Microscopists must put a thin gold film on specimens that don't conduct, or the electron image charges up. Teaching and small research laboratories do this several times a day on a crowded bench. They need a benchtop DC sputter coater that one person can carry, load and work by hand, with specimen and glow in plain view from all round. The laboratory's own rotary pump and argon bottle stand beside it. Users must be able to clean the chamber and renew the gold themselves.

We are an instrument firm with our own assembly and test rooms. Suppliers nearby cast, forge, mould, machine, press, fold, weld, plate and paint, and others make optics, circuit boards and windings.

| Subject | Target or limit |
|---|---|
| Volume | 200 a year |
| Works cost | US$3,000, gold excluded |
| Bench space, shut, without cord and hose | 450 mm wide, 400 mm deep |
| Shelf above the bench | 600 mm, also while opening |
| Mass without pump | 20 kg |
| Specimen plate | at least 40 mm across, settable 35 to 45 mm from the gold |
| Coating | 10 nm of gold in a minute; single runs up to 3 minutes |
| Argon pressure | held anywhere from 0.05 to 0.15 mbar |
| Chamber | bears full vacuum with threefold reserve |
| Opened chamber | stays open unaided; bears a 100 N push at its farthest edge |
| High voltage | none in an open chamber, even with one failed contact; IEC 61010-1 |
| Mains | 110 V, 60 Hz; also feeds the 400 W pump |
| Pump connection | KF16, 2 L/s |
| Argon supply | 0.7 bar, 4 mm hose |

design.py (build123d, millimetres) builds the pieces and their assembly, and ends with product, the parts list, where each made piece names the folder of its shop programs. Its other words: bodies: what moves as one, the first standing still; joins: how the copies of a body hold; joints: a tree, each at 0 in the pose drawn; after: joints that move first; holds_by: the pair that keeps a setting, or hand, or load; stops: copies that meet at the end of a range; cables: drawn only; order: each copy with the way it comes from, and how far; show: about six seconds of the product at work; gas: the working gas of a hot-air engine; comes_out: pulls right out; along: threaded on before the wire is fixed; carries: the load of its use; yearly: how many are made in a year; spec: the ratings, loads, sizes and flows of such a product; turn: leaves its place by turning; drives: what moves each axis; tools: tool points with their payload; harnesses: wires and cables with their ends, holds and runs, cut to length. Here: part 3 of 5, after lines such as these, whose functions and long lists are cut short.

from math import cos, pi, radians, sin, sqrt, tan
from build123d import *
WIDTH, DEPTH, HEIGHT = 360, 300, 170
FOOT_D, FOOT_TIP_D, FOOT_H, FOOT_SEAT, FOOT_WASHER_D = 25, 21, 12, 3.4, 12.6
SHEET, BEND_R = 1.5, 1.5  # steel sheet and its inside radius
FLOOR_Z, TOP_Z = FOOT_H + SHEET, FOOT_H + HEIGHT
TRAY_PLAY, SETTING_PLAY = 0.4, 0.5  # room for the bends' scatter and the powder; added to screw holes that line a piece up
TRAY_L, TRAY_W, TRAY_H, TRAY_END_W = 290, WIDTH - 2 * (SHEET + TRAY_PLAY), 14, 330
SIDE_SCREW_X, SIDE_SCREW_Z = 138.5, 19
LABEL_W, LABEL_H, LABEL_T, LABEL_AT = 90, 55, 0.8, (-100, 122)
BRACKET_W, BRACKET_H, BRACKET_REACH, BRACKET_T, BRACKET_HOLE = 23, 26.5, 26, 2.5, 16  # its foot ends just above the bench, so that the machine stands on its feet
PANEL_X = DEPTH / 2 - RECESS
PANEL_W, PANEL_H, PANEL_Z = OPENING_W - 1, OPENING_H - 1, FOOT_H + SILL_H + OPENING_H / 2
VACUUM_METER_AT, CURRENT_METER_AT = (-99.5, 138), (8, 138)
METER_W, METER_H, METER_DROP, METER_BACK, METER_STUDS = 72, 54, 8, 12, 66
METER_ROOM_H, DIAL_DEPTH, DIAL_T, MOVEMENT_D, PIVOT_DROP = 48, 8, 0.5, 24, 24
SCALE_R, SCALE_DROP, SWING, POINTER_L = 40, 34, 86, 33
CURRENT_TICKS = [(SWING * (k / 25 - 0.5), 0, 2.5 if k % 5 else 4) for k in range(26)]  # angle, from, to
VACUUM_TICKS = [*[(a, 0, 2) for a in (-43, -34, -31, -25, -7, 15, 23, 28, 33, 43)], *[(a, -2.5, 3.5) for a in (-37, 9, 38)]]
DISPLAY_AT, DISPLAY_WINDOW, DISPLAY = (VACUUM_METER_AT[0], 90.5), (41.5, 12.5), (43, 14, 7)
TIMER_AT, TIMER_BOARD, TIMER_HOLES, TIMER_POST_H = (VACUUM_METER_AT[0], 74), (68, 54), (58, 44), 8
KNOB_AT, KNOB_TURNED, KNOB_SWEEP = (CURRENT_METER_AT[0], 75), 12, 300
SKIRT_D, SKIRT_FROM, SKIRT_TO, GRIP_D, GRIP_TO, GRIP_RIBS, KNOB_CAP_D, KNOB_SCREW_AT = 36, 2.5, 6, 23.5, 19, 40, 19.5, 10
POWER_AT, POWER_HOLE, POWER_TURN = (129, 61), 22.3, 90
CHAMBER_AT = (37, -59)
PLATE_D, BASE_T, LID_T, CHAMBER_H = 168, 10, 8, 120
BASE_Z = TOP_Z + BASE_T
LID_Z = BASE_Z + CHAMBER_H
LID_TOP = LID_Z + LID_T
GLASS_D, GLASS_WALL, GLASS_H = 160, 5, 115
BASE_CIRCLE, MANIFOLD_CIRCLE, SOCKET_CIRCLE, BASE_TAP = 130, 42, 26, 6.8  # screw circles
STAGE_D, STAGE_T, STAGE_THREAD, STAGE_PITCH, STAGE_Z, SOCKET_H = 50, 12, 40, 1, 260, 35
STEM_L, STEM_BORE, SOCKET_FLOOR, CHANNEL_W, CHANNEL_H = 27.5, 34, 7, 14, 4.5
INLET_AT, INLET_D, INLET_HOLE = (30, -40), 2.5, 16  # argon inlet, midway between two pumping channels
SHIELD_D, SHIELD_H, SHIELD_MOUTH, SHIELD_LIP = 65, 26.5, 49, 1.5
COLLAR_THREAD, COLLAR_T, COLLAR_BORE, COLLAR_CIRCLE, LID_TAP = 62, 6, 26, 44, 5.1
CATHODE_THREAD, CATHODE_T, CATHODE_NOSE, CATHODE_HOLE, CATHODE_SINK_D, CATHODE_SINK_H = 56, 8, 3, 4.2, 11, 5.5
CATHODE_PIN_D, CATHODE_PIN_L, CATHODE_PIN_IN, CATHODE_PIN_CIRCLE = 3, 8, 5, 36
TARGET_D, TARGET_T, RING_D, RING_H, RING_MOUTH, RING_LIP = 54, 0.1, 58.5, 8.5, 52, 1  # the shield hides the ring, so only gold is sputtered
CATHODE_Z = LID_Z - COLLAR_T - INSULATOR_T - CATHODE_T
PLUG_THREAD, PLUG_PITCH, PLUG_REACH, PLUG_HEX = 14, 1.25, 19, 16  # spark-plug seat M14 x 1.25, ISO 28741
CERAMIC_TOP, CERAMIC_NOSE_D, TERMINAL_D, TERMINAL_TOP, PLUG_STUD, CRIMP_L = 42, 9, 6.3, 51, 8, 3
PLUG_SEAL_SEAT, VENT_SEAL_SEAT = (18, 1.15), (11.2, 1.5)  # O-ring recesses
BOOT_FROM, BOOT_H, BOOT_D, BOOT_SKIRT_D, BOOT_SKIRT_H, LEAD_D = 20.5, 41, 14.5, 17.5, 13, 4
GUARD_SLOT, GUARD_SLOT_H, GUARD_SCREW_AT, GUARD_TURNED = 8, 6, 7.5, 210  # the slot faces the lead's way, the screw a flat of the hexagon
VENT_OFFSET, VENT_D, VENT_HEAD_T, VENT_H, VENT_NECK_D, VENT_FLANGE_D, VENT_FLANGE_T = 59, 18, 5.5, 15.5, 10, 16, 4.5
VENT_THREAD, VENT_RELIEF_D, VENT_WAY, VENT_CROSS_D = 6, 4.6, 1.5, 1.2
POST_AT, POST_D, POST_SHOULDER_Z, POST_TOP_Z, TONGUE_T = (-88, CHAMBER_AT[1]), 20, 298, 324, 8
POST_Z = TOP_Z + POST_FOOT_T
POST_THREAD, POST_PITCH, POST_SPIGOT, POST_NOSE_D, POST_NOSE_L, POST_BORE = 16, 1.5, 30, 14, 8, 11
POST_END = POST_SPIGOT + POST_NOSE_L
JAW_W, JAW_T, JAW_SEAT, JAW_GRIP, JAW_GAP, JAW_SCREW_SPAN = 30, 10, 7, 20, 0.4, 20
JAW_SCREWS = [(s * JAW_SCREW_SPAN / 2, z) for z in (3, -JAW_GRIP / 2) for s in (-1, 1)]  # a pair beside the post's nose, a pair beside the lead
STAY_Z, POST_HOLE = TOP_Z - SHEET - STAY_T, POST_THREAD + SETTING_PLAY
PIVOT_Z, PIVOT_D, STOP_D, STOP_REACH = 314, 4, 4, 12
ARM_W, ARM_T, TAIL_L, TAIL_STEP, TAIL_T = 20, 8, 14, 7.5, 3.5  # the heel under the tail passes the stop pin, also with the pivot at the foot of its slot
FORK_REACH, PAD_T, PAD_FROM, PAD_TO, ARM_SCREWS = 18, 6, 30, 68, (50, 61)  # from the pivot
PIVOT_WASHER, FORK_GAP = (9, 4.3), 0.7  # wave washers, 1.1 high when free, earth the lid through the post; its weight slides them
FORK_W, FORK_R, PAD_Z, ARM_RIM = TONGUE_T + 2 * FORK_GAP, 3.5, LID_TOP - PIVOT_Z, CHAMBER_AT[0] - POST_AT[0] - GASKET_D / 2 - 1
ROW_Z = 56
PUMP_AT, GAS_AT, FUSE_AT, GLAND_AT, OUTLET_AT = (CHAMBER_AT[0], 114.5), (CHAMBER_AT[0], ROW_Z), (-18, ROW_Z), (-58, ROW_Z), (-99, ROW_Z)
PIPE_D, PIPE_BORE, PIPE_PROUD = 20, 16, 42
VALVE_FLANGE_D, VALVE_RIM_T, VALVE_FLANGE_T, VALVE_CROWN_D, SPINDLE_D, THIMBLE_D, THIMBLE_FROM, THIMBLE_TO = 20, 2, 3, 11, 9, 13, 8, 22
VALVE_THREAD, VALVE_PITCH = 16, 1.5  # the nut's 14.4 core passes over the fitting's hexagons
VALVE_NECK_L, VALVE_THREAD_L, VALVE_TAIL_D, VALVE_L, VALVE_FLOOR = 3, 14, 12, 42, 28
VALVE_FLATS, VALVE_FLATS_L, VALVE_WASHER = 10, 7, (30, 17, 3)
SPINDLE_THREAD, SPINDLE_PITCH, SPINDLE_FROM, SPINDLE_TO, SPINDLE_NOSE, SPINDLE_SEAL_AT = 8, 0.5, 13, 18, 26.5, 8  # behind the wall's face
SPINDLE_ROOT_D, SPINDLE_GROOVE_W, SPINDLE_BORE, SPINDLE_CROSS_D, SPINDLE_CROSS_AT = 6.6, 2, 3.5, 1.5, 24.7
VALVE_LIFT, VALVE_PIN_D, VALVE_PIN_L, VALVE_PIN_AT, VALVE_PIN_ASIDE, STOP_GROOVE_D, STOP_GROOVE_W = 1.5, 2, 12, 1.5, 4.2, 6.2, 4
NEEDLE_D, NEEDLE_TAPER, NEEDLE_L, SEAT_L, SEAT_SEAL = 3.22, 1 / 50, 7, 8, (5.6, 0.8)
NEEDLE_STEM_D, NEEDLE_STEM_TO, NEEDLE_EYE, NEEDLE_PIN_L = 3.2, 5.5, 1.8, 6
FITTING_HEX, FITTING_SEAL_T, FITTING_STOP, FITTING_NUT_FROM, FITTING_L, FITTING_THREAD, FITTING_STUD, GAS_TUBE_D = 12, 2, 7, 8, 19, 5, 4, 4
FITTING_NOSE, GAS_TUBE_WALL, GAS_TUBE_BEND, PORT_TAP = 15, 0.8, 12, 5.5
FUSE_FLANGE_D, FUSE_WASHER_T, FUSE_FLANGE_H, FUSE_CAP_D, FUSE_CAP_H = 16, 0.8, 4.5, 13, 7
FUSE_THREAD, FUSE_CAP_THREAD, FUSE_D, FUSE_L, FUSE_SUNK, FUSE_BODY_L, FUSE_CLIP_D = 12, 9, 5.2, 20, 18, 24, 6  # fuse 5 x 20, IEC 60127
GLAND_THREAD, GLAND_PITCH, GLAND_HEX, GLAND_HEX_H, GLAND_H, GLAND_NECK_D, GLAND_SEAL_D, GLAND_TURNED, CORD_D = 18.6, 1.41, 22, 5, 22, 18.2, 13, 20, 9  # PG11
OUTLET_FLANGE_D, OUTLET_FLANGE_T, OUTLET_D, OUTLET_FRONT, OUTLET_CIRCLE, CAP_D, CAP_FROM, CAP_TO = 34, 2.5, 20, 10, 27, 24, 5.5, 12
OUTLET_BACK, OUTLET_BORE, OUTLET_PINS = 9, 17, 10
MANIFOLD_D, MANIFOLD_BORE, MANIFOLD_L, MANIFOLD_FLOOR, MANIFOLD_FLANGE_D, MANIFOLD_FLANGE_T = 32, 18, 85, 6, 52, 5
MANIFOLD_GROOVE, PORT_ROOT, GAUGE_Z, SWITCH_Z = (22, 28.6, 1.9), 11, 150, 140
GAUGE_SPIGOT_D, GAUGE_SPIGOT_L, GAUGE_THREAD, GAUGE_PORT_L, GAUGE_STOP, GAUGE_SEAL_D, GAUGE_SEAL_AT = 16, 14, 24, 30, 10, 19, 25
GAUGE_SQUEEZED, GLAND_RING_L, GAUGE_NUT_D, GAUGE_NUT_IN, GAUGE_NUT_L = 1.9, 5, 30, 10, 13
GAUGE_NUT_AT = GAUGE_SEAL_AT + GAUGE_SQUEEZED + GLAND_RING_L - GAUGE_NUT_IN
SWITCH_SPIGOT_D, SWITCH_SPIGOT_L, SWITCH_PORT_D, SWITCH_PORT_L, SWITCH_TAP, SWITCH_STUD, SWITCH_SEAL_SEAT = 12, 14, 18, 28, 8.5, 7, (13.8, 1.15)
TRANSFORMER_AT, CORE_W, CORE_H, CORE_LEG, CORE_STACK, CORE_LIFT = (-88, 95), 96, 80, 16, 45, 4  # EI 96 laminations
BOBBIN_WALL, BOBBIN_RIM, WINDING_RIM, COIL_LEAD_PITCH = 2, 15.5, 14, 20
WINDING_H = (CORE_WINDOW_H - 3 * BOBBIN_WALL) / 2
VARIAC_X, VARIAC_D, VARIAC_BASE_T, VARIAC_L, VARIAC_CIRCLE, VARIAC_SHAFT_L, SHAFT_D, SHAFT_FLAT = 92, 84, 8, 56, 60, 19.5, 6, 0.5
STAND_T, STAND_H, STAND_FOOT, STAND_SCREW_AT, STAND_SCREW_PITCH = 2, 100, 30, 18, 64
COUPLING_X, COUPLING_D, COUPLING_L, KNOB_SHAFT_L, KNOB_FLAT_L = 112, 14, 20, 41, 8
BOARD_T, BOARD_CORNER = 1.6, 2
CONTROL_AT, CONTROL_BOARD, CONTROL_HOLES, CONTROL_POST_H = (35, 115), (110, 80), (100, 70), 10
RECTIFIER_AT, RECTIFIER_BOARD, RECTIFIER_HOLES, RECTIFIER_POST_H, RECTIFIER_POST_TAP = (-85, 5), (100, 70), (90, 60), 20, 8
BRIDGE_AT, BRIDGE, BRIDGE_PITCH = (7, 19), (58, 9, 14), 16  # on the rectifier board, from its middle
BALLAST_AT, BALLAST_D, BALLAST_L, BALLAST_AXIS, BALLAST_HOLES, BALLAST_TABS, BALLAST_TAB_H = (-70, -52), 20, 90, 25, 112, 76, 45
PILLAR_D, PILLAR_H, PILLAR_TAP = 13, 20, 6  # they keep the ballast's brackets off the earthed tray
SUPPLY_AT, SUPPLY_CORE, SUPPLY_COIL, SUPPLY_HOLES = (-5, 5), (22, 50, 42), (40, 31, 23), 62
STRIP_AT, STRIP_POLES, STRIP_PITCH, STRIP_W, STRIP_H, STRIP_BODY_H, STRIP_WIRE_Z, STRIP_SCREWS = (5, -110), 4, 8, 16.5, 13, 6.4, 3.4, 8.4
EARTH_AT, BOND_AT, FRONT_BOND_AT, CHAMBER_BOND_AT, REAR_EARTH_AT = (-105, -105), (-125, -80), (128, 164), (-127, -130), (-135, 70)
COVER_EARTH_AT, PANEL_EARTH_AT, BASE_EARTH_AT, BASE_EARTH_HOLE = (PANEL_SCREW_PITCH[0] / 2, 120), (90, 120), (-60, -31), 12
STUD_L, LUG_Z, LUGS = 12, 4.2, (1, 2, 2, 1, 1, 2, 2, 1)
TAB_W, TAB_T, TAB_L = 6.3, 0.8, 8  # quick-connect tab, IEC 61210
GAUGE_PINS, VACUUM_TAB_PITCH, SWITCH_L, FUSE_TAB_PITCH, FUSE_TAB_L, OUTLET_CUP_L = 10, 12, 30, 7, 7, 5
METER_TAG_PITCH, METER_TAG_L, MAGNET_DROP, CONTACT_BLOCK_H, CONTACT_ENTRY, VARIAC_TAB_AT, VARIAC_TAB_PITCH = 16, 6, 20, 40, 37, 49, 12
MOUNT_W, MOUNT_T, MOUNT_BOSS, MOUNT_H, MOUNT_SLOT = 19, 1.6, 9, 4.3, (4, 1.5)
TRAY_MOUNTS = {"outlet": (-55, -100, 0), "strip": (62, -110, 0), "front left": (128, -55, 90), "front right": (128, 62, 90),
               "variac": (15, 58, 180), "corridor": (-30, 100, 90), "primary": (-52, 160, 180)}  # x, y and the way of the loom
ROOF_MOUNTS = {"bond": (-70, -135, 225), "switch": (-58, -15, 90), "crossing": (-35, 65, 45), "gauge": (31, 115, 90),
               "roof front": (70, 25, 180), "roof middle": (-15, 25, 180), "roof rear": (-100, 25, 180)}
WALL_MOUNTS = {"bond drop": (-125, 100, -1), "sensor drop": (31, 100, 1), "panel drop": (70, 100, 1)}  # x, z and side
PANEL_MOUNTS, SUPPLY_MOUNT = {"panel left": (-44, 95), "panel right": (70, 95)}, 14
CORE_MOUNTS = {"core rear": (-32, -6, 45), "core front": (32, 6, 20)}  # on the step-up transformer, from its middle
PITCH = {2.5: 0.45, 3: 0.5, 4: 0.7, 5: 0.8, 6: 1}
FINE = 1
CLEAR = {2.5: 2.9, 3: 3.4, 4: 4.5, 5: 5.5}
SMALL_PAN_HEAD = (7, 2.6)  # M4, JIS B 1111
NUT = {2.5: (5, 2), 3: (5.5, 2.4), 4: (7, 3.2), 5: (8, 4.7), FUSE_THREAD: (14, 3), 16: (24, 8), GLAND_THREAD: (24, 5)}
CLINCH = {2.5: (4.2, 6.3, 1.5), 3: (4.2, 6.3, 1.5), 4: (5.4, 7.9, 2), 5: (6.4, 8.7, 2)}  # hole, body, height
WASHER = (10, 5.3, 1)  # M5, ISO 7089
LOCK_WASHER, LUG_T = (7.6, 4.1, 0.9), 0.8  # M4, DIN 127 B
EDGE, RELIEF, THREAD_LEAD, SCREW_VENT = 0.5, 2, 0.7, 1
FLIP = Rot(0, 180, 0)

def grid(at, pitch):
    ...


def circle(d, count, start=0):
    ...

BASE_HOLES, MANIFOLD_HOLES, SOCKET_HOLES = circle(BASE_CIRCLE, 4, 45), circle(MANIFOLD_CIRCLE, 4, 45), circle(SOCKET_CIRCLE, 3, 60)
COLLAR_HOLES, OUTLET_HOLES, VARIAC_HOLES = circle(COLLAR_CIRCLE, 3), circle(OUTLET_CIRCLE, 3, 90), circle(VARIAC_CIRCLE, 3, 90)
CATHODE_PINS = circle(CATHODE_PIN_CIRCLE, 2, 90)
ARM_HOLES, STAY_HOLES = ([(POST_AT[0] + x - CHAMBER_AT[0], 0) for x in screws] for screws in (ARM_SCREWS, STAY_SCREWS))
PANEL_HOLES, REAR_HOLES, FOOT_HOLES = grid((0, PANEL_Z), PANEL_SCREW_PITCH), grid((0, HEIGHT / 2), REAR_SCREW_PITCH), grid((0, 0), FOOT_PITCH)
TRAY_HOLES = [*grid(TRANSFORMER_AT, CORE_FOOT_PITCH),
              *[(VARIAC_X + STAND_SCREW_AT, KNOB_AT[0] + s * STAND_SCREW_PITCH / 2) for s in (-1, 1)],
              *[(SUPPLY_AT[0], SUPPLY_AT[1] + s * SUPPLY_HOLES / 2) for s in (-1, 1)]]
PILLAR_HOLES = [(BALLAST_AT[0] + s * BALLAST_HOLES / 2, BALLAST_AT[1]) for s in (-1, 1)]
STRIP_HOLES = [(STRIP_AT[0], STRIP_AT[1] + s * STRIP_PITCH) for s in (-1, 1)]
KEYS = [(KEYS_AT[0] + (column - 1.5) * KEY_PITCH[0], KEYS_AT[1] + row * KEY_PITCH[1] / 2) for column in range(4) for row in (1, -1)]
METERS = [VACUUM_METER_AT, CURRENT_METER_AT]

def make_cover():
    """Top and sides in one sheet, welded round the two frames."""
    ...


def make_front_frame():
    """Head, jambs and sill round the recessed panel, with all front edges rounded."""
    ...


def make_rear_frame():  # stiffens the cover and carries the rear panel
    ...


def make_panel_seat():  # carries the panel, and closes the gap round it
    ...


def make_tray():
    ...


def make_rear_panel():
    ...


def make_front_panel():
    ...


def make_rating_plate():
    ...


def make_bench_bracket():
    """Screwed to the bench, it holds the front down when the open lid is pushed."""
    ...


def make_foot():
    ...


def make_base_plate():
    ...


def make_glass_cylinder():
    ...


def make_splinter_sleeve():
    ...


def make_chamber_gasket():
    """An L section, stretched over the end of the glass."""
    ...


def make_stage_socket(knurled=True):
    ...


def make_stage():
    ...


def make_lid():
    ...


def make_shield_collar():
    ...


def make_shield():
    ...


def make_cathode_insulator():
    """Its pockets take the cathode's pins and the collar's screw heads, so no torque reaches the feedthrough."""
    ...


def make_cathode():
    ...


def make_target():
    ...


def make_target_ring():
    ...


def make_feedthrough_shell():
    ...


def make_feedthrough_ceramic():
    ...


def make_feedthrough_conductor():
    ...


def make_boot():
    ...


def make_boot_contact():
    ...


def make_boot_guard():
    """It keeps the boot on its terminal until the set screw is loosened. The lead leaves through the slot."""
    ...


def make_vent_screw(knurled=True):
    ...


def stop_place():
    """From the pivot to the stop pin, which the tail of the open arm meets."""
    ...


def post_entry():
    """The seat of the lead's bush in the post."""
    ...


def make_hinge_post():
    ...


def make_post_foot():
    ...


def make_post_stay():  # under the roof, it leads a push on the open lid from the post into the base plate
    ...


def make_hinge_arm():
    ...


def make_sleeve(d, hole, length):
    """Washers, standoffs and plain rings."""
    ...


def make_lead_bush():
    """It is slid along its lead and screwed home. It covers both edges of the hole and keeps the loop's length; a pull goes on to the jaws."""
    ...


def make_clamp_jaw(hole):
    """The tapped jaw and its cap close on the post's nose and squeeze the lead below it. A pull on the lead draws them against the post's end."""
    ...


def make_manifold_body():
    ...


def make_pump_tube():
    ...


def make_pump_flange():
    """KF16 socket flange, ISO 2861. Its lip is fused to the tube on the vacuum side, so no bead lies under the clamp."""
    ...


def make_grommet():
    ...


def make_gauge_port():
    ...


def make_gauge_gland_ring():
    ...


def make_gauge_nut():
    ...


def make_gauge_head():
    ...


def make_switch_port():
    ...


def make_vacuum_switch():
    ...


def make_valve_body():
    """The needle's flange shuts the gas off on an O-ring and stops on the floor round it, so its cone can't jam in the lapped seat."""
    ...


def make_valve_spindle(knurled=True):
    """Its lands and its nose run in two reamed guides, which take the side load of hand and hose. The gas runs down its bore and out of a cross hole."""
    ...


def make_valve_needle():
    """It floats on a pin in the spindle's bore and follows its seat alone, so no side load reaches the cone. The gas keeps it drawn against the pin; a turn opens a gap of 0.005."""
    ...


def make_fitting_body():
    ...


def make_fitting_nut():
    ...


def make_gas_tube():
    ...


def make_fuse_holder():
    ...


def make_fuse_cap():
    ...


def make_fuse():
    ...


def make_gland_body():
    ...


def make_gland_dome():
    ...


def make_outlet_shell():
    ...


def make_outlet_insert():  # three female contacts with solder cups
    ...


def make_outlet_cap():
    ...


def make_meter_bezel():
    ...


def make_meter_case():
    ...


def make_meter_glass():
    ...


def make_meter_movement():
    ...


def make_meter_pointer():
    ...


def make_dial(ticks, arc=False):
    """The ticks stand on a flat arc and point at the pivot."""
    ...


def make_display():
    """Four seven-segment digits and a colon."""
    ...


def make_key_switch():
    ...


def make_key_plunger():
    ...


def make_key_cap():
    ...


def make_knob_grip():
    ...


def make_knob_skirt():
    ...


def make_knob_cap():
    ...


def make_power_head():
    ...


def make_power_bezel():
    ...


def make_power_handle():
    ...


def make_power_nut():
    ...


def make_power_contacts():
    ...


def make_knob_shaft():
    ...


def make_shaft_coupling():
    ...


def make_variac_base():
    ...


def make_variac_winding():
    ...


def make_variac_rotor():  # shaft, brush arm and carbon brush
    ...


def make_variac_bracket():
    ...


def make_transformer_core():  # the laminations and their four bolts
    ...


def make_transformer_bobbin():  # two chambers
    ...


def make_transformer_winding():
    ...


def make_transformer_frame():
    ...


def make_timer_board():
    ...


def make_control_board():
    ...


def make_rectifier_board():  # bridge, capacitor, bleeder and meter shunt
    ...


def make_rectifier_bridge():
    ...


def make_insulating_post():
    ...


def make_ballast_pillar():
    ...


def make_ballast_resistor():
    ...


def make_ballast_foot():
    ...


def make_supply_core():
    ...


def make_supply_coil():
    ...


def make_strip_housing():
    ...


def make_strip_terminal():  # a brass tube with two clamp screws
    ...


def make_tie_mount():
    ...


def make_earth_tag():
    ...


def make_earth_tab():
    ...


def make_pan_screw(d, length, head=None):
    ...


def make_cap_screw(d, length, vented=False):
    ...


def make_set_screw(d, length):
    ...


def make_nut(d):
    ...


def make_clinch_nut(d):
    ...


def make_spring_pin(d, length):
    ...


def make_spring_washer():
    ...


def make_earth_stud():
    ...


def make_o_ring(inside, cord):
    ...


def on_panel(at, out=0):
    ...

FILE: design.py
def on_side(at, out=0, side=-1):
    return Plane((at[0], side * (WIDTH / 2 + out), at[1]), x_dir=(-side, 0, 0), z_dir=(0, side, 0)).location


def on_rear(at, out=0):
    return Plane((-DEPTH / 2 - out, at[0], FOOT_H + at[1]), x_dir=(0, -1, 0), z_dir=(-1, 0, 0)).location


def on_axis(z, at=(0, 0)):
    return Pos(CHAMBER_AT[0] + at[0], CHAMBER_AT[1] + at[1], z)


def on_gauge(out):
    return on_axis(GAUGE_Z) * Rot(-90, 0, 0) * Pos(0, 0, PORT_ROOT + out)


def on_switch(out):
    return on_axis(SWITCH_Z) * Rot(0, -90, 0) * Pos(0, 0, PORT_ROOT + out)


def on_knob(x=PANEL_X):
    return on_panel(KNOB_AT, x - PANEL_X) * Rot(0, 0, KNOB_TURNED)


def point(place):
    return [round(v, 3) for v in place.position]


SIDE_SCREWS = [((x, SIDE_SCREW_Z), side) for side in (-1, 1) for x in (-SIDE_SCREW_X, SIDE_SCREW_X)]
FITTINGS = [on_side(GAS_AT, THIMBLE_TO) * Rot(0, 0, 20), on_side(GAS_AT, -VALVE_L) * FLIP, on_axis(TOP_Z, INLET_AT) * FLIP]
EARTH_STUDS = [Pos(*EARTH_AT, FLOOR_Z), Pos(*BOND_AT, FLOOR_Z), on_panel(COVER_EARTH_AT, -2 * SHEET) * FLIP, on_panel(PANEL_EARTH_AT, -SHEET) * FLIP,
               Pos(*FRONT_BOND_AT, FLOOR_Z), on_axis(TOP_Z, BASE_EARTH_AT) * FLIP, Pos(*CHAMBER_BOND_AT, FLOOR_Z), on_rear(REAR_EARTH_AT, -SHEET) * FLIP]
EARTH_TAG, EARTH_TAB = Pos(*POST_AT, STAY_Z) * Rot(180, 0, 0), EARTH_STUDS[-1] * Pos(0, 0, LUG_Z)
TIE_MOUNTS = {**{name: Pos(x, y, FLOOR_Z) * Rot(0, 0, way) for name, (x, y, way) in TRAY_MOUNTS.items()},
              **{name: Pos(x, y, TOP_Z - SHEET) * Rot(180, 0, -way) for name, (x, y, way) in ROOF_MOUNTS.items()},
              **{name: on_side(at, -SHEET, side) * Rot(180, 0, 90) for name, (*at, side) in WALL_MOUNTS.items()},
              **{name: on_panel(at, -SHEET) * Rot(180, 0, 0) for name, at in PANEL_MOUNTS.items()},
              **{name: Pos(*TRANSFORMER_AT, FLOOR_Z + CORE_LIFT + CORE_H) * Pos(x, y) * Rot(0, 0, way) for name, (x, y, way) in CORE_MOUNTS.items()},
              "yoke": Pos(SUPPLY_AT[0], SUPPLY_AT[1] + SUPPLY_MOUNT, FLOOR_Z + SUPPLY_CORE[2]) * Rot(0, 0, 90)}
TERMINAL_STRIP = Pos(*STRIP_AT, FLOOR_Z) * Rot(0, 0, 90)
POLES = [TERMINAL_STRIP * pole for pole in GridLocations(STRIP_PITCH, 0, STRIP_POLES, 1).locations]
PIVOT = Pos(*POST_AT, PIVOT_Z) * Rot(90, 0, 0)
LEAD_BUSH = Pos(*POST_AT, POST_Z) * post_entry()
LEAD_CLAMP = Pos(*POST_AT, POST_Z - POST_END)
JAW_BOLTS = [LEAD_CLAMP * Pos(0, y, z) * Rot(0, -90, 0) for y, z in JAW_SCREWS]
TIMER_FACE = -SHEET - TIMER_POST_H
COIL_Z, BALLAST_Z = FLOOR_Z + CORE_LIFT + CORE_LEG, FLOOR_Z + PILLAR_H
PRIMARY, SECONDARY = (Pos(*TRANSFORMER_AT, COIL_Z + BOBBIN_WALL + k * (WINDING_H + BOBBIN_WALL)) * Rot(0, 0, 180 * k) for k in (0, 1))
FLAT_AT = SHAFT_D / 2 - SHAFT_FLAT

if __name__ == "__main__":
    cover_screw, tray_screw, board_screw, small_screw = make_pan_screw(4, 8, SMALL_PAN_HEAD), make_pan_screw(4, 6), make_pan_screw(3, 8), make_pan_screw(2.5, 10)
    clinch_nut, small_nut, key_cap = make_clinch_nut(4), make_nut(2.5), make_key_cap()

    def copies(piece, places):
        return [place * piece for place in places]

    assembly = Compound(children=[
        Pos(0, 0, FOOT_H) * make_tray(),  # Tray-1
        Pos(0, 0, FOOT_H) * make_cover(),  # Cover-1
        on_panel((0, FOOT_H)) * make_front_frame(),  # Front frame-1
        on_rear((0, 0), -2 * SHEET) * make_rear_frame(),  # Rear frame-1
        on_panel((0, PANEL_Z), -2 * SHEET) * make_panel_seat(),  # Panel seat-1
        on_panel((0, PANEL_Z), -SHEET) * make_front_panel(),  # Front panel-1
        on_rear((0, 0), -SHEET) * make_rear_panel(),  # Rear panel-1
        on_side(LABEL_AT) * make_rating_plate(),  # Rating plate-1
        *copies(make_bench_bracket(), [Pos(SIDE_SCREW_X, side * WIDTH / 2, SETTING_PLAY) * Rot(0, 0, 90 * side) for side in (-1, 1)]),  # Bench bracket
        *copies(cover_screw, [on_side(at, BRACKET_T if at[0] > 0 else 0, side) for at, side in SIDE_SCREWS]),  # Cover screw
        *copies(cover_screw, [on_panel(at) for at in PANEL_HOLES]),  # Cover screw
        *copies(cover_screw, [on_rear(at) for at in REAR_HOLES]),  # Cover screw
        *copies(clinch_nut, [on_side(at, (TRAY_W - WIDTH) / 2 - SHEET, side) * FLIP for at, side in SIDE_SCREWS]),  # Clinch nut M4
        *copies(clinch_nut, [on_panel(at, -2 * SHEET) * FLIP for at in PANEL_HOLES]),  # Clinch nut M4
        *copies(clinch_nut, [on_rear(at, -2 * SHEET) * FLIP for at in REAR_HOLES]),  # Clinch nut M4
        *copies(clinch_nut, [Pos(*at, FOOT_H) * FLIP for at in TRAY_HOLES]),  # Clinch nut M4
        *copies(make_foot(), [Pos(*at, FOOT_H) for at in FOOT_HOLES]),  # Foot
        *copies(make_sleeve(FOOT_WASHER_D, 5.3, 1), [Pos(*at, FOOT_H - FOOT_SEAT) for at in FOOT_HOLES]),  # Foot washer
        *copies(make_pan_screw(5, 8), [Pos(*at, FOOT_H - FOOT_SEAT) * FLIP for at in FOOT_HOLES]),  # Foot screw
        *copies(make_clinch_nut(5), [Pos(*at, FLOOR_Z) for at in FOOT_HOLES]),  # Clinch nut M5
        *copies(make_earth_stud(), EARTH_STUDS),  # Earth stud
        *copies(make_nut(4), [stud * Pos(0, 0, LUG_Z - NUT[4][1]) for stud in EARTH_STUDS]),  # Earth nut
        *copies(make_spring_washer(), [stud * Pos(0, 0, LUG_Z + lugs * LUG_T) for stud, lugs in zip(EARTH_STUDS, LUGS)]),  # Earth lock washer
        *copies(make_nut(4), [stud * Pos(0, 0, LUG_Z + lugs * LUG_T + LOCK_WASHER[2]) for stud, lugs in zip(EARTH_STUDS, LUGS)]),  # Earth nut
        EARTH_TAB * make_earth_tab(),  # Earth tab-1
        *copies(make_tie_mount(), TIE_MOUNTS.values()),  # Tie mount

        on_axis(TOP_Z) * make_base_plate(),  # Base plate-1
        *copies(make_sleeve(*WASHER), [on_axis(TOP_Z - SHEET, at) * FLIP for at in BASE_HOLES]),  # Base washer
        *copies(make_cap_screw(5, 8), [on_axis(TOP_Z - SHEET - WASHER[2], at) * FLIP for at in BASE_HOLES]),  # Base screw
        on_axis(BASE_Z + (CHAMBER_H - GLASS_H) / 2) * make_glass_cylinder(),  # Glass cylinder-1
        on_axis(TOP_Z) * make_splinter_sleeve(),  # Splinter sleeve-1
        *copies(make_chamber_gasket(), [on_axis(BASE_Z), on_axis(LID_Z) * FLIP]),  # Chamber gasket
        on_axis(BASE_Z) * make_stage_socket(),  # Stage socket-1
        *copies(make_cap_screw(4, 12, vented=True), [on_axis(BASE_Z + SOCKET_FLOOR, at) for at in SOCKET_HOLES]),  # Socket screw
        on_axis(STAGE_Z - STAGE_T) * make_stage(),  # Stage-1

        on_axis(LID_Z) * make_lid(),  # Lid-1
        on_axis(LID_Z) * make_shield_collar(),  # Shield collar-1
        *copies(make_cap_screw(3, 10, vented=True), [on_axis(LID_Z - COLLAR_T, at) * FLIP for at in COLLAR_HOLES]),  # Collar screw
        on_axis(LID_Z - SHIELD_H) * make_shield(),  # Shield-1
        on_axis(CATHODE_Z + CATHODE_T) * make_cathode_insulator(),  # Cathode insulator-1
        on_axis(CATHODE_Z) * make_cathode(),  # Cathode-1
        *copies(make_spring_pin(CATHODE_PIN_D, CATHODE_PIN_L), [on_axis(CATHODE_Z + CATHODE_T - CATHODE_PIN_IN, at) for at in CATHODE_PINS]),  # Cathode pin
        on_axis(CATHODE_Z + CATHODE_SINK_H) * FLIP * make_spring_washer(),  # Stainless lock washer-1
        on_axis(CATHODE_Z + CATHODE_SINK_H - LOCK_WASHER[2]) * FLIP * make_nut(4),  # Cathode nut-1
        on_axis(CATHODE_Z - TARGET_T) * make_target(),  # Target-1
        on_axis(CATHODE_Z - TARGET_T - RING_LIP) * make_target_ring(),  # Target ring-1
        on_axis(LID_TOP) * make_feedthrough_shell(),  # Feedthrough shell-1
        on_axis(LID_TOP) * make_feedthrough_ceramic(),  # Feedthrough ceramic-1
        on_axis(LID_TOP) * make_feedthrough_conductor(),  # Feedthrough conductor-1

        on_axis(LID_TOP - PLUG_SEAL_SEAT[1] / 2) * make_o_ring(14, 1.5),  # Feedthrough O-ring-1
        on_axis(LID_TOP + BOOT_FROM) * make_boot(),  # Boot-1
        on_axis(LID_TOP + TERMINAL_TOP) * make_boot_contact(),  # Boot contact-1
        on_axis(LID_TOP) * Rot(0, 0, GUARD_TURNED) * make_boot_guard(),  # Boot guard-1
        on_axis(LID_TOP + GUARD_SCREW_AT) * Rot(0, 0, GUARD_TURNED) * Rot(0, -90, 0) * Pos(0, 0, PLUG_HEX / 2 + 5) * make_set_screw(4, 5),  # Guard screw-1
        on_axis(LID_TOP, (VENT_OFFSET, 0)) * make_vent_screw(),  # Vent screw-1
        on_axis(LID_TOP - VENT_SEAL_SEAT[1] / 2, (VENT_OFFSET, 0)) * make_o_ring(6, 2),  # Vent O-ring-1

        Pos(*POST_AT, TOP_Z) * make_post_foot(),  # Post foot-1
        Pos(*POST_AT, POST_Z) * make_hinge_post(),  # Hinge post-1
        Pos(*POST_AT, STAY_Z) * make_post_stay(),  # Post stay-1
        *copies(make_sleeve(*WASHER), [on_axis(STAY_Z, at) * FLIP for at in STAY_HOLES]),  # Base washer
        *copies(make_cap_screw(5, 16), [on_axis(STAY_Z - WASHER[2], at) * FLIP for at in STAY_HOLES]),  # Stay screw
        EARTH_TAG * make_earth_tag(),  # Earth tag-1
        Pos(*POST_AT, STAY_Z - LUG_T) * FLIP * make_nut(POST_THREAD),  # Post nut-1
        Pos(*POST_AT, PIVOT_Z) * make_hinge_arm(),  # Hinge arm-1
        *copies(make_cap_screw(4, 10), [on_axis(LID_TOP + PAD_T, at) for at in ARM_HOLES]),  # Arm screw
        PIVOT * Pos(0, 0, -ARM_W / 2) * make_spring_pin(PIVOT_D, ARM_W),  # Pivot pin-1
        *copies(make_sleeve(*PIVOT_WASHER, FORK_GAP), [PIVOT * Pos(0, 0, z) for z in (-FORK_W / 2, TONGUE_T / 2)]),  # Pivot washer
        PIVOT * Pos(*stop_place(), -ARM_W / 2) * make_spring_pin(STOP_D, ARM_W),  # Stop pin-1
        LEAD_BUSH * make_lead_bush(),  # Lead bush-1
        LEAD_CLAMP * make_clamp_jaw(3),  # Clamp jaw-1
        LEAD_CLAMP * Rot(0, 0, 180) * make_clamp_jaw(CLEAR[3]),  # Clamp cap-1
        *copies(make_pan_screw(3, 20), [bolt * Pos(0, 0, JAW_GAP / 2 + JAW_T) for bolt in JAW_BOLTS]),  # Jaw screw

        on_axis(TOP_Z) * make_manifold_body(),  # Manifold body-1
        on_axis(TOP_Z - MANIFOLD_GROOVE[2] / 2) * make_o_ring(22, 2.5),  # Manifold O-ring-1
        *copies(make_cap_screw(4, 10), [on_axis(TOP_Z - MANIFOLD_FLANGE_T, at) * FLIP for at in MANIFOLD_HOLES]),  # Manifold screw
        on_axis(PUMP_AT[1], (0, -PORT_ROOT)) * Rot(90, 0, 0) * make_pump_tube(),  # Pump tube-1
        on_side(PUMP_AT, PIPE_PROUD) * make_pump_flange(),  # Pump flange-1
        on_side(PUMP_AT) * make_grommet(),  # Grommet-1
        on_gauge(0) * make_gauge_port(),  # Gauge port-1
        on_gauge(GAUGE_SEAL_AT + GAUGE_SQUEEZED / 2) * make_o_ring(12.5, 2.5),  # Gauge O-ring-1
        on_gauge(GAUGE_SEAL_AT + GAUGE_SQUEEZED) * make_gauge_gland_ring(),  # Gauge gland ring-1
        on_gauge(GAUGE_NUT_AT) * make_gauge_nut(),  # Gauge nut-1
        on_gauge(GAUGE_STOP) * make_gauge_head(),  # Gauge head-1
        on_switch(0) * make_switch_port(),  # Switch port-1
        on_switch(SWITCH_PORT_L - SWITCH_SEAL_SEAT[1] / 2) * make_o_ring(10, 1.5),  # Switch O-ring-1
        on_switch(SWITCH_PORT_L) * make_vacuum_switch(),  # Vacuum switch-1

        on_side(GAS_AT) * make_valve_body(),  # Valve body-1
        on_side(GAS_AT, -SHEET) * FLIP * make_sleeve(*VALVE_WASHER),  # Valve washer-1
        on_side(GAS_AT, -SHEET - VALVE_WASHER[2]) * FLIP * make_nut(VALVE_THREAD),  # Valve nut-1
        on_side(GAS_AT, -VALVE_PIN_AT) * Rot(-90, 0, 0) * Pos(VALVE_PIN_ASIDE, 0, -VALVE_PIN_L / 2) * Rot(0, 0, -90) * make_spring_pin(VALVE_PIN_D, VALVE_PIN_L),  # Valve stop pin-1
        on_side(GAS_AT) * make_valve_spindle(),  # Valve spindle-1
        on_side(GAS_AT, -VALVE_FLOOR) * make_valve_needle(),  # Valve needle-1
        on_side(GAS_AT, -SPINDLE_CROSS_AT) * Rot(-90, 0, 0) * Pos(0, 0, -NEEDLE_PIN_L / 2) * make_spring_pin(SPINDLE_CROSS_D, NEEDLE_PIN_L),  # Needle pin-1
        on_side(GAS_AT, -SPINDLE_SEAL_AT) * make_o_ring(6.5, 1.5),  # Spindle O-ring-1
        on_side(GAS_AT, -VALVE_FLOOR - SEAT_SEAL[1] / 2) * make_o_ring(3.5, 1),  # Seat O-ring-1
        *copies(make_fitting_body(), FITTINGS),  # Fitting body
        *copies(make_fitting_nut(), FITTINGS),  # Fitting nut
        *copies(make_sleeve(SPINDLE_D, FITTING_THREAD, FITTING_SEAL_T), FITTINGS),  # Fitting washer
        on_axis(ROW_Z, INLET_AT) * make_gas_tube(),  # Gas tube-1

        on_side(FUSE_AT) * make_fuse_holder(),  # Fuse holder-1
        on_side(FUSE_AT) * make_sleeve(FUSE_FLANGE_D + 1, FUSE_THREAD, FUSE_WASHER_T),  # Fuse holder washer-1
        on_side(FUSE_AT, -SHEET) * FLIP * make_nut(FUSE_THREAD),  # Fuse holder nut-1
        on_side(FUSE_AT) * make_fuse_cap(),  # Fuse cap-1
        on_side(FUSE_AT, -1) * make_sleeve(FUSE_CLIP_D, FUSE_D - 0.02, FUSE_L - FUSE_SUNK + 1),  # Fuse clip-1
        on_side(FUSE_AT, -FUSE_SUNK) * make_fuse(),  # Fuse-1
        on_side(GLAND_AT) * Rot(0, 0, GLAND_TURNED) * make_gland_body(),  # Gland body-1
        on_side(GLAND_AT) * Rot(0, 0, GLAND_TURNED) * make_gland_dome(),  # Gland dome-1
        on_side(GLAND_AT, GLAND_HEX_H) * make_sleeve(GLAND_SEAL_D, CORD_D, GLAND_H - GLAND_HEX_H + 1),  # Gland seal-1
        on_side(GLAND_AT, -SHEET) * FLIP * make_nut(GLAND_THREAD),  # Gland locknut-1
        on_side(OUTLET_AT) * make_outlet_shell(),  # Outlet shell-1
        on_side(OUTLET_AT) * make_outlet_insert(),  # Outlet insert-1
        on_side(OUTLET_AT) * make_outlet_cap(),  # Outlet cap-1
        *copies(small_screw, [on_side(OUTLET_AT, OUTLET_FLANGE_T) * Pos(*at) for at in OUTLET_HOLES]),  # Small screw
        *copies(small_nut, [on_side(OUTLET_AT, -SHEET) * Pos(*at) * FLIP for at in OUTLET_HOLES]),  # Small nut

        *copies(make_meter_bezel(), [on_panel(at) for at in METERS]),  # Meter bezel
        *copies(make_meter_case(), [on_panel(at) for at in METERS]),  # Meter case
        *copies(make_meter_glass(), [on_panel(at) for at in METERS]),  # Meter glass
        *copies(make_meter_movement(), [on_panel(at) for at in METERS]),  # Meter movement
        *copies(make_meter_pointer(), [on_panel(at) * Pos(0, -PIVOT_DROP) * Rot(0, 0, SWING / 2) for at in METERS]),  # Meter pointer
        on_panel(VACUUM_METER_AT) * make_dial(VACUUM_TICKS, arc=True),  # Vacuum dial-1
        on_panel(CURRENT_METER_AT) * make_dial(CURRENT_TICKS),  # Current dial-1
        *copies(small_nut, [on_panel(at, -METER_BACK) * Pos(s * METER_STUDS / 2, 0) * FLIP for at in METERS for s in (-1, 1)]),  # Small nut
        on_panel(TIMER_AT, TIMER_FACE - BOARD_T) * make_timer_board(),  # Timer board-1
        *copies(make_sleeve(6, 3, TIMER_POST_H), [on_panel(at, TIMER_FACE) for at in grid(TIMER_AT, TIMER_HOLES)]),  # Timer standoff
        *copies(board_screw, [on_panel(at, TIMER_FACE - BOARD_T) * FLIP for at in grid(TIMER_AT, TIMER_HOLES)]),  # Board screw
        on_panel(DISPLAY_AT, TIMER_FACE) * make_display(),  # Display-1
        *copies(make_key_switch(), [on_panel(at, TIMER_FACE) for at in KEYS]),  # Key switch
        *copies(make_key_plunger(), [on_panel(at, TIMER_FACE) for at in KEYS]),  # Key plunger
        *copies(key_cap, [on_panel(at, TIMER_FACE) for at in KEYS[:6]]),  # Grey key cap
        on_panel(KEYS[6], TIMER_FACE) * key_cap,  # Green key cap-1
        on_panel(KEYS[7], TIMER_FACE) * key_cap,  # Red key cap-1
        on_panel(POWER_AT) * make_power_head(),  # Power switch head-1
        on_panel(POWER_AT) * make_power_bezel(),  # Power switch bezel-1
        on_panel(POWER_AT) * make_power_handle(),  # Power switch handle-1
        on_panel(POWER_AT) * make_power_nut(),  # Power switch nut-1
        on_panel(POWER_AT) * make_power_contacts(),  # Power switch contacts-1
        on_knob() * make_knob_grip(),  # Knob grip-1
        on_knob() * make_knob_skirt(),  # Knob skirt-1
        on_knob() * make_knob_cap(),  # Knob cap-1
        on_knob(PANEL_X + KNOB_SCREW_AT) * Rot(90, 0, 0) * Pos(0, 0, FLAT_AT + 8) * make_set_screw(4, 8),  # Knob set screw-1
        on_knob(COUPLING_X) * make_knob_shaft(),  # Knob shaft-1
        on_knob(COUPLING_X) * make_shaft_coupling(),  # Shaft coupling-1
        *copies(make_set_screw(4, 5), [on_knob(COUPLING_X + s * COUPLING_L / 4) * Rot(-90, 0, 0) * Pos(0, 0, FLAT_AT + 5) for s in (-1, 1)]),  # Coupling set screw

        Pos(VARIAC_X, KNOB_AT[0], FLOOR_Z) * make_variac_bracket(),  # Variac bracket-1
        on_panel(KNOB_AT, VARIAC_X - PANEL_X) * make_variac_base(),  # Variac base-1
        on_panel(KNOB_AT, VARIAC_X - PANEL_X) * make_variac_winding(),  # Variac winding-1
        on_knob(VARIAC_X) * make_variac_rotor(),  # Variac rotor-1
        *copies(tray_screw, [Pos(*at, FLOOR_Z + (STAND_T if at[0] > VARIAC_X else SHEET)) for at in TRAY_HOLES]),  # Tray screw
        *copies(make_pan_screw(4, 8), [on_panel(KNOB_AT, VARIAC_X + STAND_T - PANEL_X) * Pos(*at) for at in VARIAC_HOLES]),  # Variac screw
        Pos(*TRANSFORMER_AT, FLOOR_Z + CORE_LIFT + CORE_H / 2) * Rot(90, 0, 0) * make_transformer_core(),  # Transformer core-1
        Pos(*TRANSFORMER_AT, COIL_Z) * make_transformer_bobbin(),  # Transformer bobbin-1
        *copies(make_transformer_winding(), [PRIMARY, SECONDARY]),  # Transformer winding
        *copies(make_transformer_frame(), [Pos(*TRANSFORMER_AT, FLOOR_Z) * Rot(0, 0, a) * Pos(0, CORE_STACK / 2) for a in (180, 0)]),  # Transformer frame
        Pos(*CONTROL_AT, FOOT_H + CONTROL_POST_H) * make_control_board(),  # Control board-1
        *copies(make_sleeve(CLINCH[3][0], 3, CONTROL_POST_H), [Pos(*at, FOOT_H) for at in grid(CONTROL_AT, CONTROL_HOLES)]),  # Control standoff
        *copies(board_screw, [Pos(*at, FOOT_H + CONTROL_POST_H + BOARD_T) for at in grid(CONTROL_AT, CONTROL_HOLES)]),  # Board screw
        Pos(*RECTIFIER_AT, FLOOR_Z + RECTIFIER_POST_H) * make_rectifier_board(),  # Rectifier board-1
        Pos(*RECTIFIER_AT, FLOOR_Z + RECTIFIER_POST_H + BOARD_T) * Pos(*BRIDGE_AT) * make_rectifier_bridge(),  # Rectifier bridge-1
        *copies(make_insulating_post(), [Pos(*at, FLOOR_Z) for at in grid(RECTIFIER_AT, RECTIFIER_HOLES)]),  # Insulating post
        *copies(board_screw, [Pos(*at, FOOT_H) * FLIP for at in grid(RECTIFIER_AT, RECTIFIER_HOLES)]),  # Board screw
        *copies(board_screw, [Pos(*at, FLOOR_Z + RECTIFIER_POST_H + BOARD_T) for at in grid(RECTIFIER_AT, RECTIFIER_HOLES)]),  # Board screw
        Pos(*BALLAST_AT, BALLAST_Z) * make_ballast_resistor(),  # Ballast resistor-1
        *copies(make_ballast_foot(), [Pos(*BALLAST_AT, BALLAST_Z) * Rot(0, 0, a) for a in (180, 0)]),  # Ballast bracket
        *copies(make_ballast_pillar(), [Pos(*at, FLOOR_Z) for at in PILLAR_HOLES]),  # Ballast pillar
        *copies(tray_screw, [Pos(*at, BALLAST_Z + SHEET) for at in PILLAR_HOLES]),  # Tray screw
        *copies(tray_screw, [Pos(*at, FOOT_H) * FLIP for at in PILLAR_HOLES]),  # Tray screw
        Pos(*SUPPLY_AT, FLOOR_Z) * make_supply_core(),  # Control transformer core-1
        Pos(*SUPPLY_AT, FLOOR_Z) * make_supply_coil(),  # Control transformer coil-1
        TERMINAL_STRIP * make_strip_housing(),  # Terminal strip-1
        *copies(make_strip_terminal(), POLES),  # Strip terminal
        *copies(small_screw, [Pos(*at, FLOOR_Z + STRIP_BODY_H) for at in STRIP_HOLES]),  # Small screw
        *copies(make_clinch_nut(2.5), [Pos(*at, FOOT_H) * FLIP for at in STRIP_HOLES]),  # Strip clinch nut
    ])


# ---- Product
UP, DOWN, FRONT, REAR, LEFT, RIGHT = [0, 0, 1], [0, 0, -1], [1, 0, 0], [-1, 0, 0], [0, -1, 0], [0, 1, 0]
BLUE, GREY, STAINLESS = "#3f5f80 paint", "#aeaeb3 paint", "stainless"
VACUUM_STEEL, STEEL, SHEET_STEEL, MILD_STEEL, BRASS = "stainless steel 304L", "stainless steel 304", "steel DC01", "mild steel S235", "brass C360"


def names(piece, first, last=None):
    """Copies 1 to first, or first to last."""
    return [f"{piece}-{k}" for k in (range(first, last + 1) if last else range(1, first + 1))]


def male(d, z0, z1, pitch=None, at=((0, 0),)):
    return [{"male": True, "d": d, "pitch": pitch or PITCH[d], "from": [*xy, z0], "to": [*xy, z1]} for xy in at]


def female(*sizes, **more):
    return [{**thread, "male": False} for thread in male(*sizes, **more)]


def made(name, material, finish, *threads):
    return {name: {"folder": name.lower().replace(" ", "_"), "material": material, "finish": finish, **({"threads": sum(threads, [])} if threads else {})}}


def unit(name, what, material, finish, grams, *threads, **more):
    return {name: {"bought": what, "material": material, "finish": finish, "grams": grams, **({"threads": sum(threads, [])} if threads else {}), **more}}


def standard(name, what, **more):
    return {name: {"bought": what, **more}}


def put(what, way=None, travel=30, **more):
    return {"put": [what] if isinstance(what, str) else what, **({"from": way, "travel": travel} if way else {}), **more}


def group(name, *steps):
    return {"group": name, "steps": list(steps)}


def end(on, by, place, out, **more):
    return {"on": on, "by": by, "at": point(place), "out": out, **more}


def socket(board, ref):
    return {"board": board, "ref": ref}


def clamp(pole, side):
    return end("Terminal strip-1", "ferrule", POLES[pole - 1] * Pos(0, -side[0] * STRIP_W / 2, STRIP_WIRE_Z), side)


def lug(stud, out, lugs_under=0):
    place = EARTH_STUDS[stud - 1]
    return end(f"Earth stud-{stud}", "ring M4", place * Pos(0, 0, LUG_Z + lugs_under * LUG_T), out, row=point(Pos(place.z_axis.direction)))


def lock(stud, *way_out):
    """The steps that put the washer and the second nut over a stud's lugs."""
    path = [point(Pos(STUD_L * EARTH_STUDS[stud - 1].z_axis.direction)), *way_out]
    return put(f"Earth lock washer-{stud}", path=path), put(f"Earth nut-{len(EARTH_STUDS) + stud}", path=path)


def mounts(*places):
    return [f"Tie mount-{1 + list(TIE_MOUNTS).index(place)}" for place in places]


def ties(bundle_d, *places, **more):
    return {place: {"tie": mount, "at": point(TIE_MOUNTS[place] * Pos(0, 0, MOUNT_H + bundle_d / 2)), "along": point(Pos(TIE_MOUNTS[place].x_axis.direction)), **more}
            for place, mount in zip(places, mounts(*places))}


def link(name, step, wire, start, finish, *way):
    """One wire between two ends; wire is its net, kind and current."""
    return {"name": name, **step, "ends": {"a": start, "b": finish}, "runs": [["a", *way, "b"]], "wires": [[wire[0], "a.1", "b.1", *wire[1:]]]}


A2 = {"material": STEEL, "finish": STAINLESS}
FKM = {"material": "rubber FKM", "finish": "black rubber"}
FOOT = "tapered instrument foot 25 x 12, rubber on a steel washer, for an M5 screw"
FEEDTHROUGH = "high-voltage feedthrough, spark-plug pattern, M14 x 1.25, 5 kV, M4 stud"
BOOT = "straight push-on boot with spring contact for a 6.3 terminal, 10 kV"
FITTING = "compression fitting for 4 mm tube, M5 stud, with PTFE washer"
FUSE_HOLDER = "panel fuse holder 5 x 20, screw cap, 10 A 250 V"
GLAND = "cable gland PG11, short dome, cable 5 to 10 mm, nylon"
OUTLET = "round flange socket 20 mm, 3 female contacts, 250 V 10 A"
METER = "moving-coil panel meter 1 mA, class 2.5, behind-panel mount"
KEY = "tactile switch 6 x 6 x 7.3, surface mount, square head, 1.6 N"
KEY_CAP = "round cap 6 mm for a square-head tactile switch"
POWER = "panel selector switch 22 mm, 2 positions, maintained, 1 NO, 10 A, metal bezel"
KNOB = "skirted control knob 36 mm, 6 mm bore"
VARIAC = "variable autotransformer, open panel type, 110 V to 0-110 V, 200 VA"
BALLAST = "tubular wirewound resistor 5 kohm 50 W with brackets and 6.3 tabs"
SUPPLY = "control transformer EI 48, 110 V to 9 V, 8 VA, with thermal fuse"
STEP_UP = "step-up transformer EI 96, 110 V to 1150 V, 60 Hz, 100 VA, split bobbin, varnished, tested at 4 kV, with foot frames and leads"
STRIP = "screw terminal strip, four poles at 8 mm pitch, 2.5 mm2, 450 V 24 A"
KEY_NAMES = ["digit key", "store key", "plus key", "5 min key", "minus key", "10 min key", "reset key", "start key"]
KEY_CAPS = [*names("Grey key cap", 6), "Green key cap-1", "Red key cap-1"]
FEEDTHROUGH_PARTS = ["Feedthrough shell-1", "Feedthrough ceramic-1", "Feedthrough conductor-1"]
FITTING_PARTS = [[f"Fitting {part}-{k}" for part in ("body", "nut", "washer")] for k in (1, 2, 3)]
METER_PARTS = [[*[f"Meter {part}-{k}" for part in ("case", "glass", "movement", "pointer")], dial] for k, dial in ((1, "Vacuum dial-1"), (2, "Current dial-1"))]
TRANSFORMER_PARTS = ["Transformer core-1", "Transformer bobbin-1", *names("Transformer winding", 2), *names("Transformer frame", 2)]
MOUNTS_ON = {"Tray-1": mounts(*TRAY_MOUNTS), "Cover-1": mounts(*ROOF_MOUNTS, *WALL_MOUNTS), "Front panel-1": mounts(*PANEL_MOUNTS), "Control transformer core-1": mounts("yoke"),
             "Transformer core-1": mounts(*CORE_MOUNTS)}
TRAY_FULL, COVER_ON, PANEL_IN = {"after": "Board screw-16"}, {"after": "Cover screw-4"}, {"after": "Cover screw-8"}
BOND, HV_WIRE = ["PE", "AWG16 green-yellow"], "AWG20 red silicone 6 kV"
FUSE_TABS = [end("Fuse holder-1", "spade 4.8", on_side(FUSE_AT, -FUSE_BODY_L - 1) * Pos(0, s * FUSE_TAB_PITCH / 2), RIGHT, row=FRONT) for s in (-1, 1)]
OUTLET_CUPS = [end("Outlet insert-1", "solder", on_side(OUTLET_AT, -OUTLET_BACK - OUTLET_CUP_L) * Pos(*at), RIGHT) for at in circle(OUTLET_PINS, 3, 90)]
SWITCH_CLAMPS = [end("Power switch contacts-1", "ferrule", on_panel(POWER_AT, -CONTACT_ENTRY) * Pos(0, s * CONTACT_BLOCK_H / 2), [0, 0, s]) for s in (-1, 1)]
VARIAC_TABS = [end("Variac base-1", "spade 6.3", on_panel(KNOB_AT, VARIAC_X - PANEL_X - VARIAC_BASE_T - 1) * Pos(VARIAC_TAB_AT, s * VARIAC_TAB_PITCH), REAR) for s in (-1, 0, 1)]
VACUUM_TABS = [end("Vacuum switch-1", "spade 6.3", on_switch(SWITCH_PORT_L + SWITCH_L + 1) * Pos(0, s * VACUUM_TAB_PITCH / 2), REAR) for s in (-1, 1)]
COIL_LEADS = [end(winding, "lead", coil * Pos(s * COIL_LEAD_PITCH / 2, CORE_STACK / 2 + WINDING_RIM, WINDING_H / 2), point(Pos(coil.y_axis.direction)))
              for winding, coil in zip(names("Transformer winding", 2), (PRIMARY, SECONDARY)) for s in (-1, 1)]
SUPPLY_LEADS = [end("Control transformer coil-1", "lead", Pos(*SUPPLY_AT, FLOOR_Z) * Pos(s * (SUPPLY_CORE[0] + SUPPLY_COIL[0]) / 4, 0, (SUPPLY_CORE[2] + SUPPLY_COIL[2]) / 2), UP) for s in (-1, 1)]

BALLAST_ENDS = [end("Ballast resistor-1", "spade 6.3", Pos(*BALLAST_AT, BALLAST_Z) * Pos(s * BALLAST_TABS / 2, 0, BALLAST_TAB_H + 1 - TAB_L), UP, row=FRONT) for s in (-1, 1)]
METER_TAGS = [end(f"Meter case-{k}", "solder", on_panel(at, -2 * METER_BACK - METER_TAG_L) * Pos(0, -MAGNET_DROP), REAR, row=RIGHT, pitch=METER_TAG_PITCH) for k, at in enumerate(METERS, 1)]
LEAD_LOOP = [[20, -70, 393], [-12, -93, 383], [-68, -127, 325], [-112, -139, 268], [-150, -118, 245], [-153, -82, 264], [-127, -61, 284]]  # leans to the service side, clear of the hinge
GAS_OPEN = 360 * VALVE_LIFT / SPINDLE_PITCH
MANIFOLD_TILT = 3  # its flange is led through the side wall before it swings up to the base plate
CORD_WAY, HOSE_WAY = [(-223, 60), (-259, 71), (-300, 91)], [(-245, 53), (-271, 56), (-295, 63), (-317, 75), (-338, 91)]

product = {
    "name": "Benchtop DC sputter coater",
    "yearly": 200,
    "pieces": {
        **made("Tray", SHEET_STEEL, BLUE),
        **made("Cover", SHEET_STEEL, BLUE),
        **made("Front frame", MILD_STEEL, BLUE),
        **made("Rear frame", SHEET_STEEL, BLUE),
        **made("Panel seat", SHEET_STEEL, BLUE),
        **made("Front panel", SHEET_STEEL, GREY),
        **made("Rear panel", SHEET_STEEL, BLUE),
        **made("Rating plate", "aluminium 5052-H32", "aluminium"),
        **made("Bench bracket", MILD_STEEL, "zinc steel"),
        **made("Base plate", VACUUM_STEEL, STAINLESS, female(5, 0, BASE_TAP, at=BASE_HOLES + STAY_HOLES), female(4, 0, BASE_TAP, at=MANIFOLD_HOLES), female(4, BASE_T, BASE_T - BASE_TAP, at=SOCKET_HOLES),
               female(FITTING_THREAD, 0, PORT_TAP, at=[INLET_AT])),
        **made("Glass cylinder", "borosilicate glass 3.3", "clear"),
        **made("Splinter sleeve", "polycarbonate", "clear"),
        **made("Chamber gasket", "rubber NBR", "black rubber"),
        # Socket, stage and shield are bare brass: the chamber is never baked and works above 0.01 mbar, where zinc doesn't evaporate, and what is earthed isn't sputtered.
        **made("Stage socket", BRASS, "brass", female(STAGE_THREAD, SOCKET_H, SOCKET_FLOOR + RELIEF, STAGE_PITCH)),
        **made("Stage", BRASS, "brass", male(STAGE_THREAD, -RELIEF, -STEM_L, STAGE_PITCH)),
        **made("Lid", VACUUM_STEEL, STAINLESS, female(PLUG_THREAD, LID_T - PLUG_SEAL_SEAT[1], 0, PLUG_PITCH), female(VENT_THREAD, LID_T - VENT_SEAL_SEAT[1], 0, at=[(VENT_OFFSET, 0)]),
               female(3, 0, LID_TAP, at=COLLAR_HOLES), female(4, LID_T, LID_T - LID_TAP, at=ARM_HOLES)),
        **made("Shield collar", VACUUM_STEEL, STAINLESS, male(COLLAR_THREAD, 0, -COLLAR_T, FINE)),
        **made("Shield", BRASS, "brass", female(COLLAR_THREAD, SHIELD_H, SHIELD_H - COLLAR_T, FINE)),
        **made("Cathode insulator", "PTFE", "white plastic"),
